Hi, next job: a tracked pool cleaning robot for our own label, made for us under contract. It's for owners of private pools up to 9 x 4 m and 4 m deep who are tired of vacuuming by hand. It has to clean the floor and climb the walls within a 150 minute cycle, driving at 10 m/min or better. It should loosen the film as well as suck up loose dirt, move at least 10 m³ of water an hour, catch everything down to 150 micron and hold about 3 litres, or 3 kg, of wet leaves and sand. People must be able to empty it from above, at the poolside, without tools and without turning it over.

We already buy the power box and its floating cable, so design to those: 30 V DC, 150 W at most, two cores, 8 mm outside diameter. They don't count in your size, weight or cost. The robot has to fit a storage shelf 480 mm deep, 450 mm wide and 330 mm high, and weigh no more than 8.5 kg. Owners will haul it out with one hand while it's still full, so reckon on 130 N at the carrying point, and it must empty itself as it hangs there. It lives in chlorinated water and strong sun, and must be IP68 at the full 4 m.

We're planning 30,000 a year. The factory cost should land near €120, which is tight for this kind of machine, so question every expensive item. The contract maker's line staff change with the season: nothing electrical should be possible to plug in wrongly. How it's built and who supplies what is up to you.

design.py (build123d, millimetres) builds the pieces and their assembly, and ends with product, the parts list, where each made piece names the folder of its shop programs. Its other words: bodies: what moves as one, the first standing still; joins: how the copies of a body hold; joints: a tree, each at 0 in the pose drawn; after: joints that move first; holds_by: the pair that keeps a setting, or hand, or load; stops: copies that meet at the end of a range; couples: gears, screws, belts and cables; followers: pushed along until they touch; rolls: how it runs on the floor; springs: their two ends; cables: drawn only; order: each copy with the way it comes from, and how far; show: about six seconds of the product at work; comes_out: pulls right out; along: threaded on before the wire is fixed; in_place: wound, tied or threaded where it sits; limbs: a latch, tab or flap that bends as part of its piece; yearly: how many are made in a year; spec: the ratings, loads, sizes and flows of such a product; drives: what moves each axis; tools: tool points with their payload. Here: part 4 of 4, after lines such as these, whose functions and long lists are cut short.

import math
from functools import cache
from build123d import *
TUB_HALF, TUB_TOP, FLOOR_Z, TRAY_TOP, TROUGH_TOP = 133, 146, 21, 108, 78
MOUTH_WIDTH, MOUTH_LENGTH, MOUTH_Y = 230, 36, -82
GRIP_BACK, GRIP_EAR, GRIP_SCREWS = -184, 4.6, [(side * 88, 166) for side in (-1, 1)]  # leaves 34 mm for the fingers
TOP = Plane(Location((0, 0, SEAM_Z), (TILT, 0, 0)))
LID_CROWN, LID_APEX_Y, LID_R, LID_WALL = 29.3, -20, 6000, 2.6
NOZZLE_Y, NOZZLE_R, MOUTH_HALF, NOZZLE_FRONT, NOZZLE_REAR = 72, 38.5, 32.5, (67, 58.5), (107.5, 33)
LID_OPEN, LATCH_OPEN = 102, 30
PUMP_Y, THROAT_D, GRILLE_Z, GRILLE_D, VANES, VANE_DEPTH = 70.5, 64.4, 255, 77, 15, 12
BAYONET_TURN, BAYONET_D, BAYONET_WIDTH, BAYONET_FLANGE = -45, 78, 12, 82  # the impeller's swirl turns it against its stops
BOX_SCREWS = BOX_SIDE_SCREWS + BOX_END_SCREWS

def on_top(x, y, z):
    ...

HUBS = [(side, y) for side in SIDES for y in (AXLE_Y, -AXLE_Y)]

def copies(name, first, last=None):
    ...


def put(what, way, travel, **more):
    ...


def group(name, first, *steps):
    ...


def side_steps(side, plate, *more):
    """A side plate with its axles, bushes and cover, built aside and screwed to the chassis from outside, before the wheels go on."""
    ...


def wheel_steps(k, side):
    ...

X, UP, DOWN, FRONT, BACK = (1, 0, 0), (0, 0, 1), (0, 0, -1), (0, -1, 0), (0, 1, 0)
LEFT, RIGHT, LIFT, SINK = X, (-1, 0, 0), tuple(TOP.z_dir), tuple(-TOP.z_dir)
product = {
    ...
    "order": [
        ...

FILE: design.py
        put("Suction lip-1", DOWN, 20), put(copies("Lip screw", 3), DOWN, 20), put(copies("Drain flap", 3), DOWN, 20), put(copies("Drain screw", 6), DOWN, 20),
        group("roller", "Roller core-1", put("Roller cap-1", LEFT, 30), put("Clutch cap-1", RIGHT, 30), put("Roller shaft-1", LEFT, 300), put("Clutch spring-1", RIGHT, 50), put("Clutch dog-1", RIGHT, 40)),
        put("@roller", DOWN, 90),
        *side_steps(1, "Left plate", put("Socket gasket-1", RIGHT, 30)),
        *side_steps(-1, "Right plate", put("Pawl-1", RIGHT, 25), put("Backstop spring-1", RIGHT, 20), put("Pawl washer-1", RIGHT, 10), put("Pawl screw-1", RIGHT, 20)),
        *(step for k, gear, out in ((1, "Pinion-1", LEFT), (2, "Clutch pinion-1", RIGHT)) for step in (put(gear, out, 80), put(f"Pinion washer-{k}", out, 60), put(f"Roller screw-{k}", out, 70))),
        group("pump", "Motor cover-1", put(["Pump motor-1", "Pump rotor-1"], DOWN, 140), put(copies("Sealing washer", 4, 7), UP, 40), put(copies("Motor screw", 4, 7), UP, 50), put("Shaft seal-2", UP, 40),
              put("Impeller-1", UP, 30), put("Impeller washer-1", UP, 10), put("Shaft screw-2", UP, 20), put("Supply socket-1", UP, 30), put("Socket nut-1", DOWN, 15)),
        group("motor block", "Motor box-1", {"put": ["Gear motor-1", "Gear motor shaft-1"], "path": [[-3, 0, 0], [0, 0, 2.4], [-36, 0, 0], [0, 0, 70]]}, put(copies("Sealing washer", 3), LEFT, 40), put(copies("Motor screw", 3), LEFT, 50),
              put("Shaft seal-1", LEFT, 40), put("Board-1", UP, 60), put(copies("Board screw", 4), UP, 60), put("Desiccant-1", UP, 60), put("Box seal-1", UP, 10),
              put("@pump", UP, 30), put(copies("Box screw", len(BOX_SCREWS)), UP, 20)),
        {"put": ["@motor block"], "path": [[-27, 0, 0], [0, 0, 140]]}, put(copies("Block screw", 4), UP, 90),  # its seal boss enters the left plate's socket before the screws go in
        put("Drive sleeve-1", LEFT, 80), put("Pinion-2", LEFT, 80), put("Pinion washer-3", LEFT, 60), put("Shaft screw-1", LEFT, 70),
        *(step for k, (side, y) in enumerate(HUBS, 1) for step in wheel_steps(k, side)),
        *({"put": [band], "in_place": "opened"} for band in copies("Track", 2) + copies("Brush mat", 2)),  # the tracks are stretched on; the mats close round the core
        group("gland", "Cable gland-1", put("Gland nut-1", FRONT, 10)), put("@gland", UP, 70), put("Cable guide-1", UP, 20), put("Supply plug-1", UP, 20),  # all three come on the cable
        put("Cable clamp-1", UP, 20), put(copies("Clamp screw", 2), UP, 20),
        group("deck", "Deck-1", put("Vent flap-1", LEFT, 15), put("Vent flap-2", RIGHT, 15), put(copies("Float", 2), DOWN, 170)), put("@deck", UP, 160), put(copies("Deck screw", 6), UP, 20),
        put("Flow guide-1", UP, 70, turn={"at": [0, PUMP_Y, 0], "axis": list(UP), "angle": BAYONET_TURN}), put("Guide screw-1", UP, 80),
        group("liner", "Liner-1", put("Grip-1", FRONT, 30), put(copies("Grip screw", 2), FRONT, 30)), put("@liner", UP, 110), put(copies("Liner screw", 2), UP, 100),
        group("top", "Rim-1", put("Hinge leaf-1", LIFT, 30), put(copies("Leaf screw", 2), FRONT, 15), put("Shell-1", SINK, 40), put(copies("Rim screw", 4), SINK, 20)),
        put("@top", UP, 180), put(copies("Top screw", 4), UP, 60),
        group("basket", "Basket-1", put("Long mesh-1", FRONT, 20), put("Long mesh-2", BACK, 20), put("Short mesh-1", LEFT, 20), put("Short mesh-2", RIGHT, 20),
              put("Inlet flap-1", LIFT, 140), put(copies("Flap screw", 2), LIFT, 140), put("Handle-1", LIFT, 30), put("Handle rivet-1", LEFT, 20), put("Handle rivet-2", RIGHT, 20)),
        put("@basket", LIFT, 180),
        group("lid", "Lid-1", put("Latch spring-1", SINK, 30), {"put": ["Latch-1"], "path": [list(TOP.z_dir * -12), [0, -40, 0]]}, put("Latch pin-1", LEFT, 190)),
        put("@lid", LIFT, 60), put("Hinge pin-1", LEFT, 220),  # the latch swings aside as its ramps ride over the rim
    ],
    "show": [
        {"move": {"left rear wheel": 480, "impeller": 4320}, "seconds": 3.4, "steady": True},
        {"move": {"latch": LATCH_OPEN}, "seconds": 0.3},
        {"move": {"lid": LID_OPEN}, "seconds": 0.9},
        {"move": {"latch": 0, "handle": 90}, "seconds": 0.4},
        {"move": {"basket": 170}, "seconds": 0.9},
    ],
    "spec": {"size": [400, 430, 290], "grams": 7500, "volts": 30, "watts": 150, "ip": 68,
             "loads": [{"on": "Grip-1", "newtons": 130, "way": list(FRONT), "at": [0, GRIP_BACK, 166]},  # lifted by its grip, full of water
                       {"joint": "drive shaft", "newton_metres": 3.3}],
             "flows": [{"of": "water", "bar": 0.04, "in": [0, MOUTH_Y, FLOOR_Z + 3], "out": on_top(0, NOZZLE_Y + 12, LID_CROWN + 10), "open": {"inlet flap": 75}}]},
}
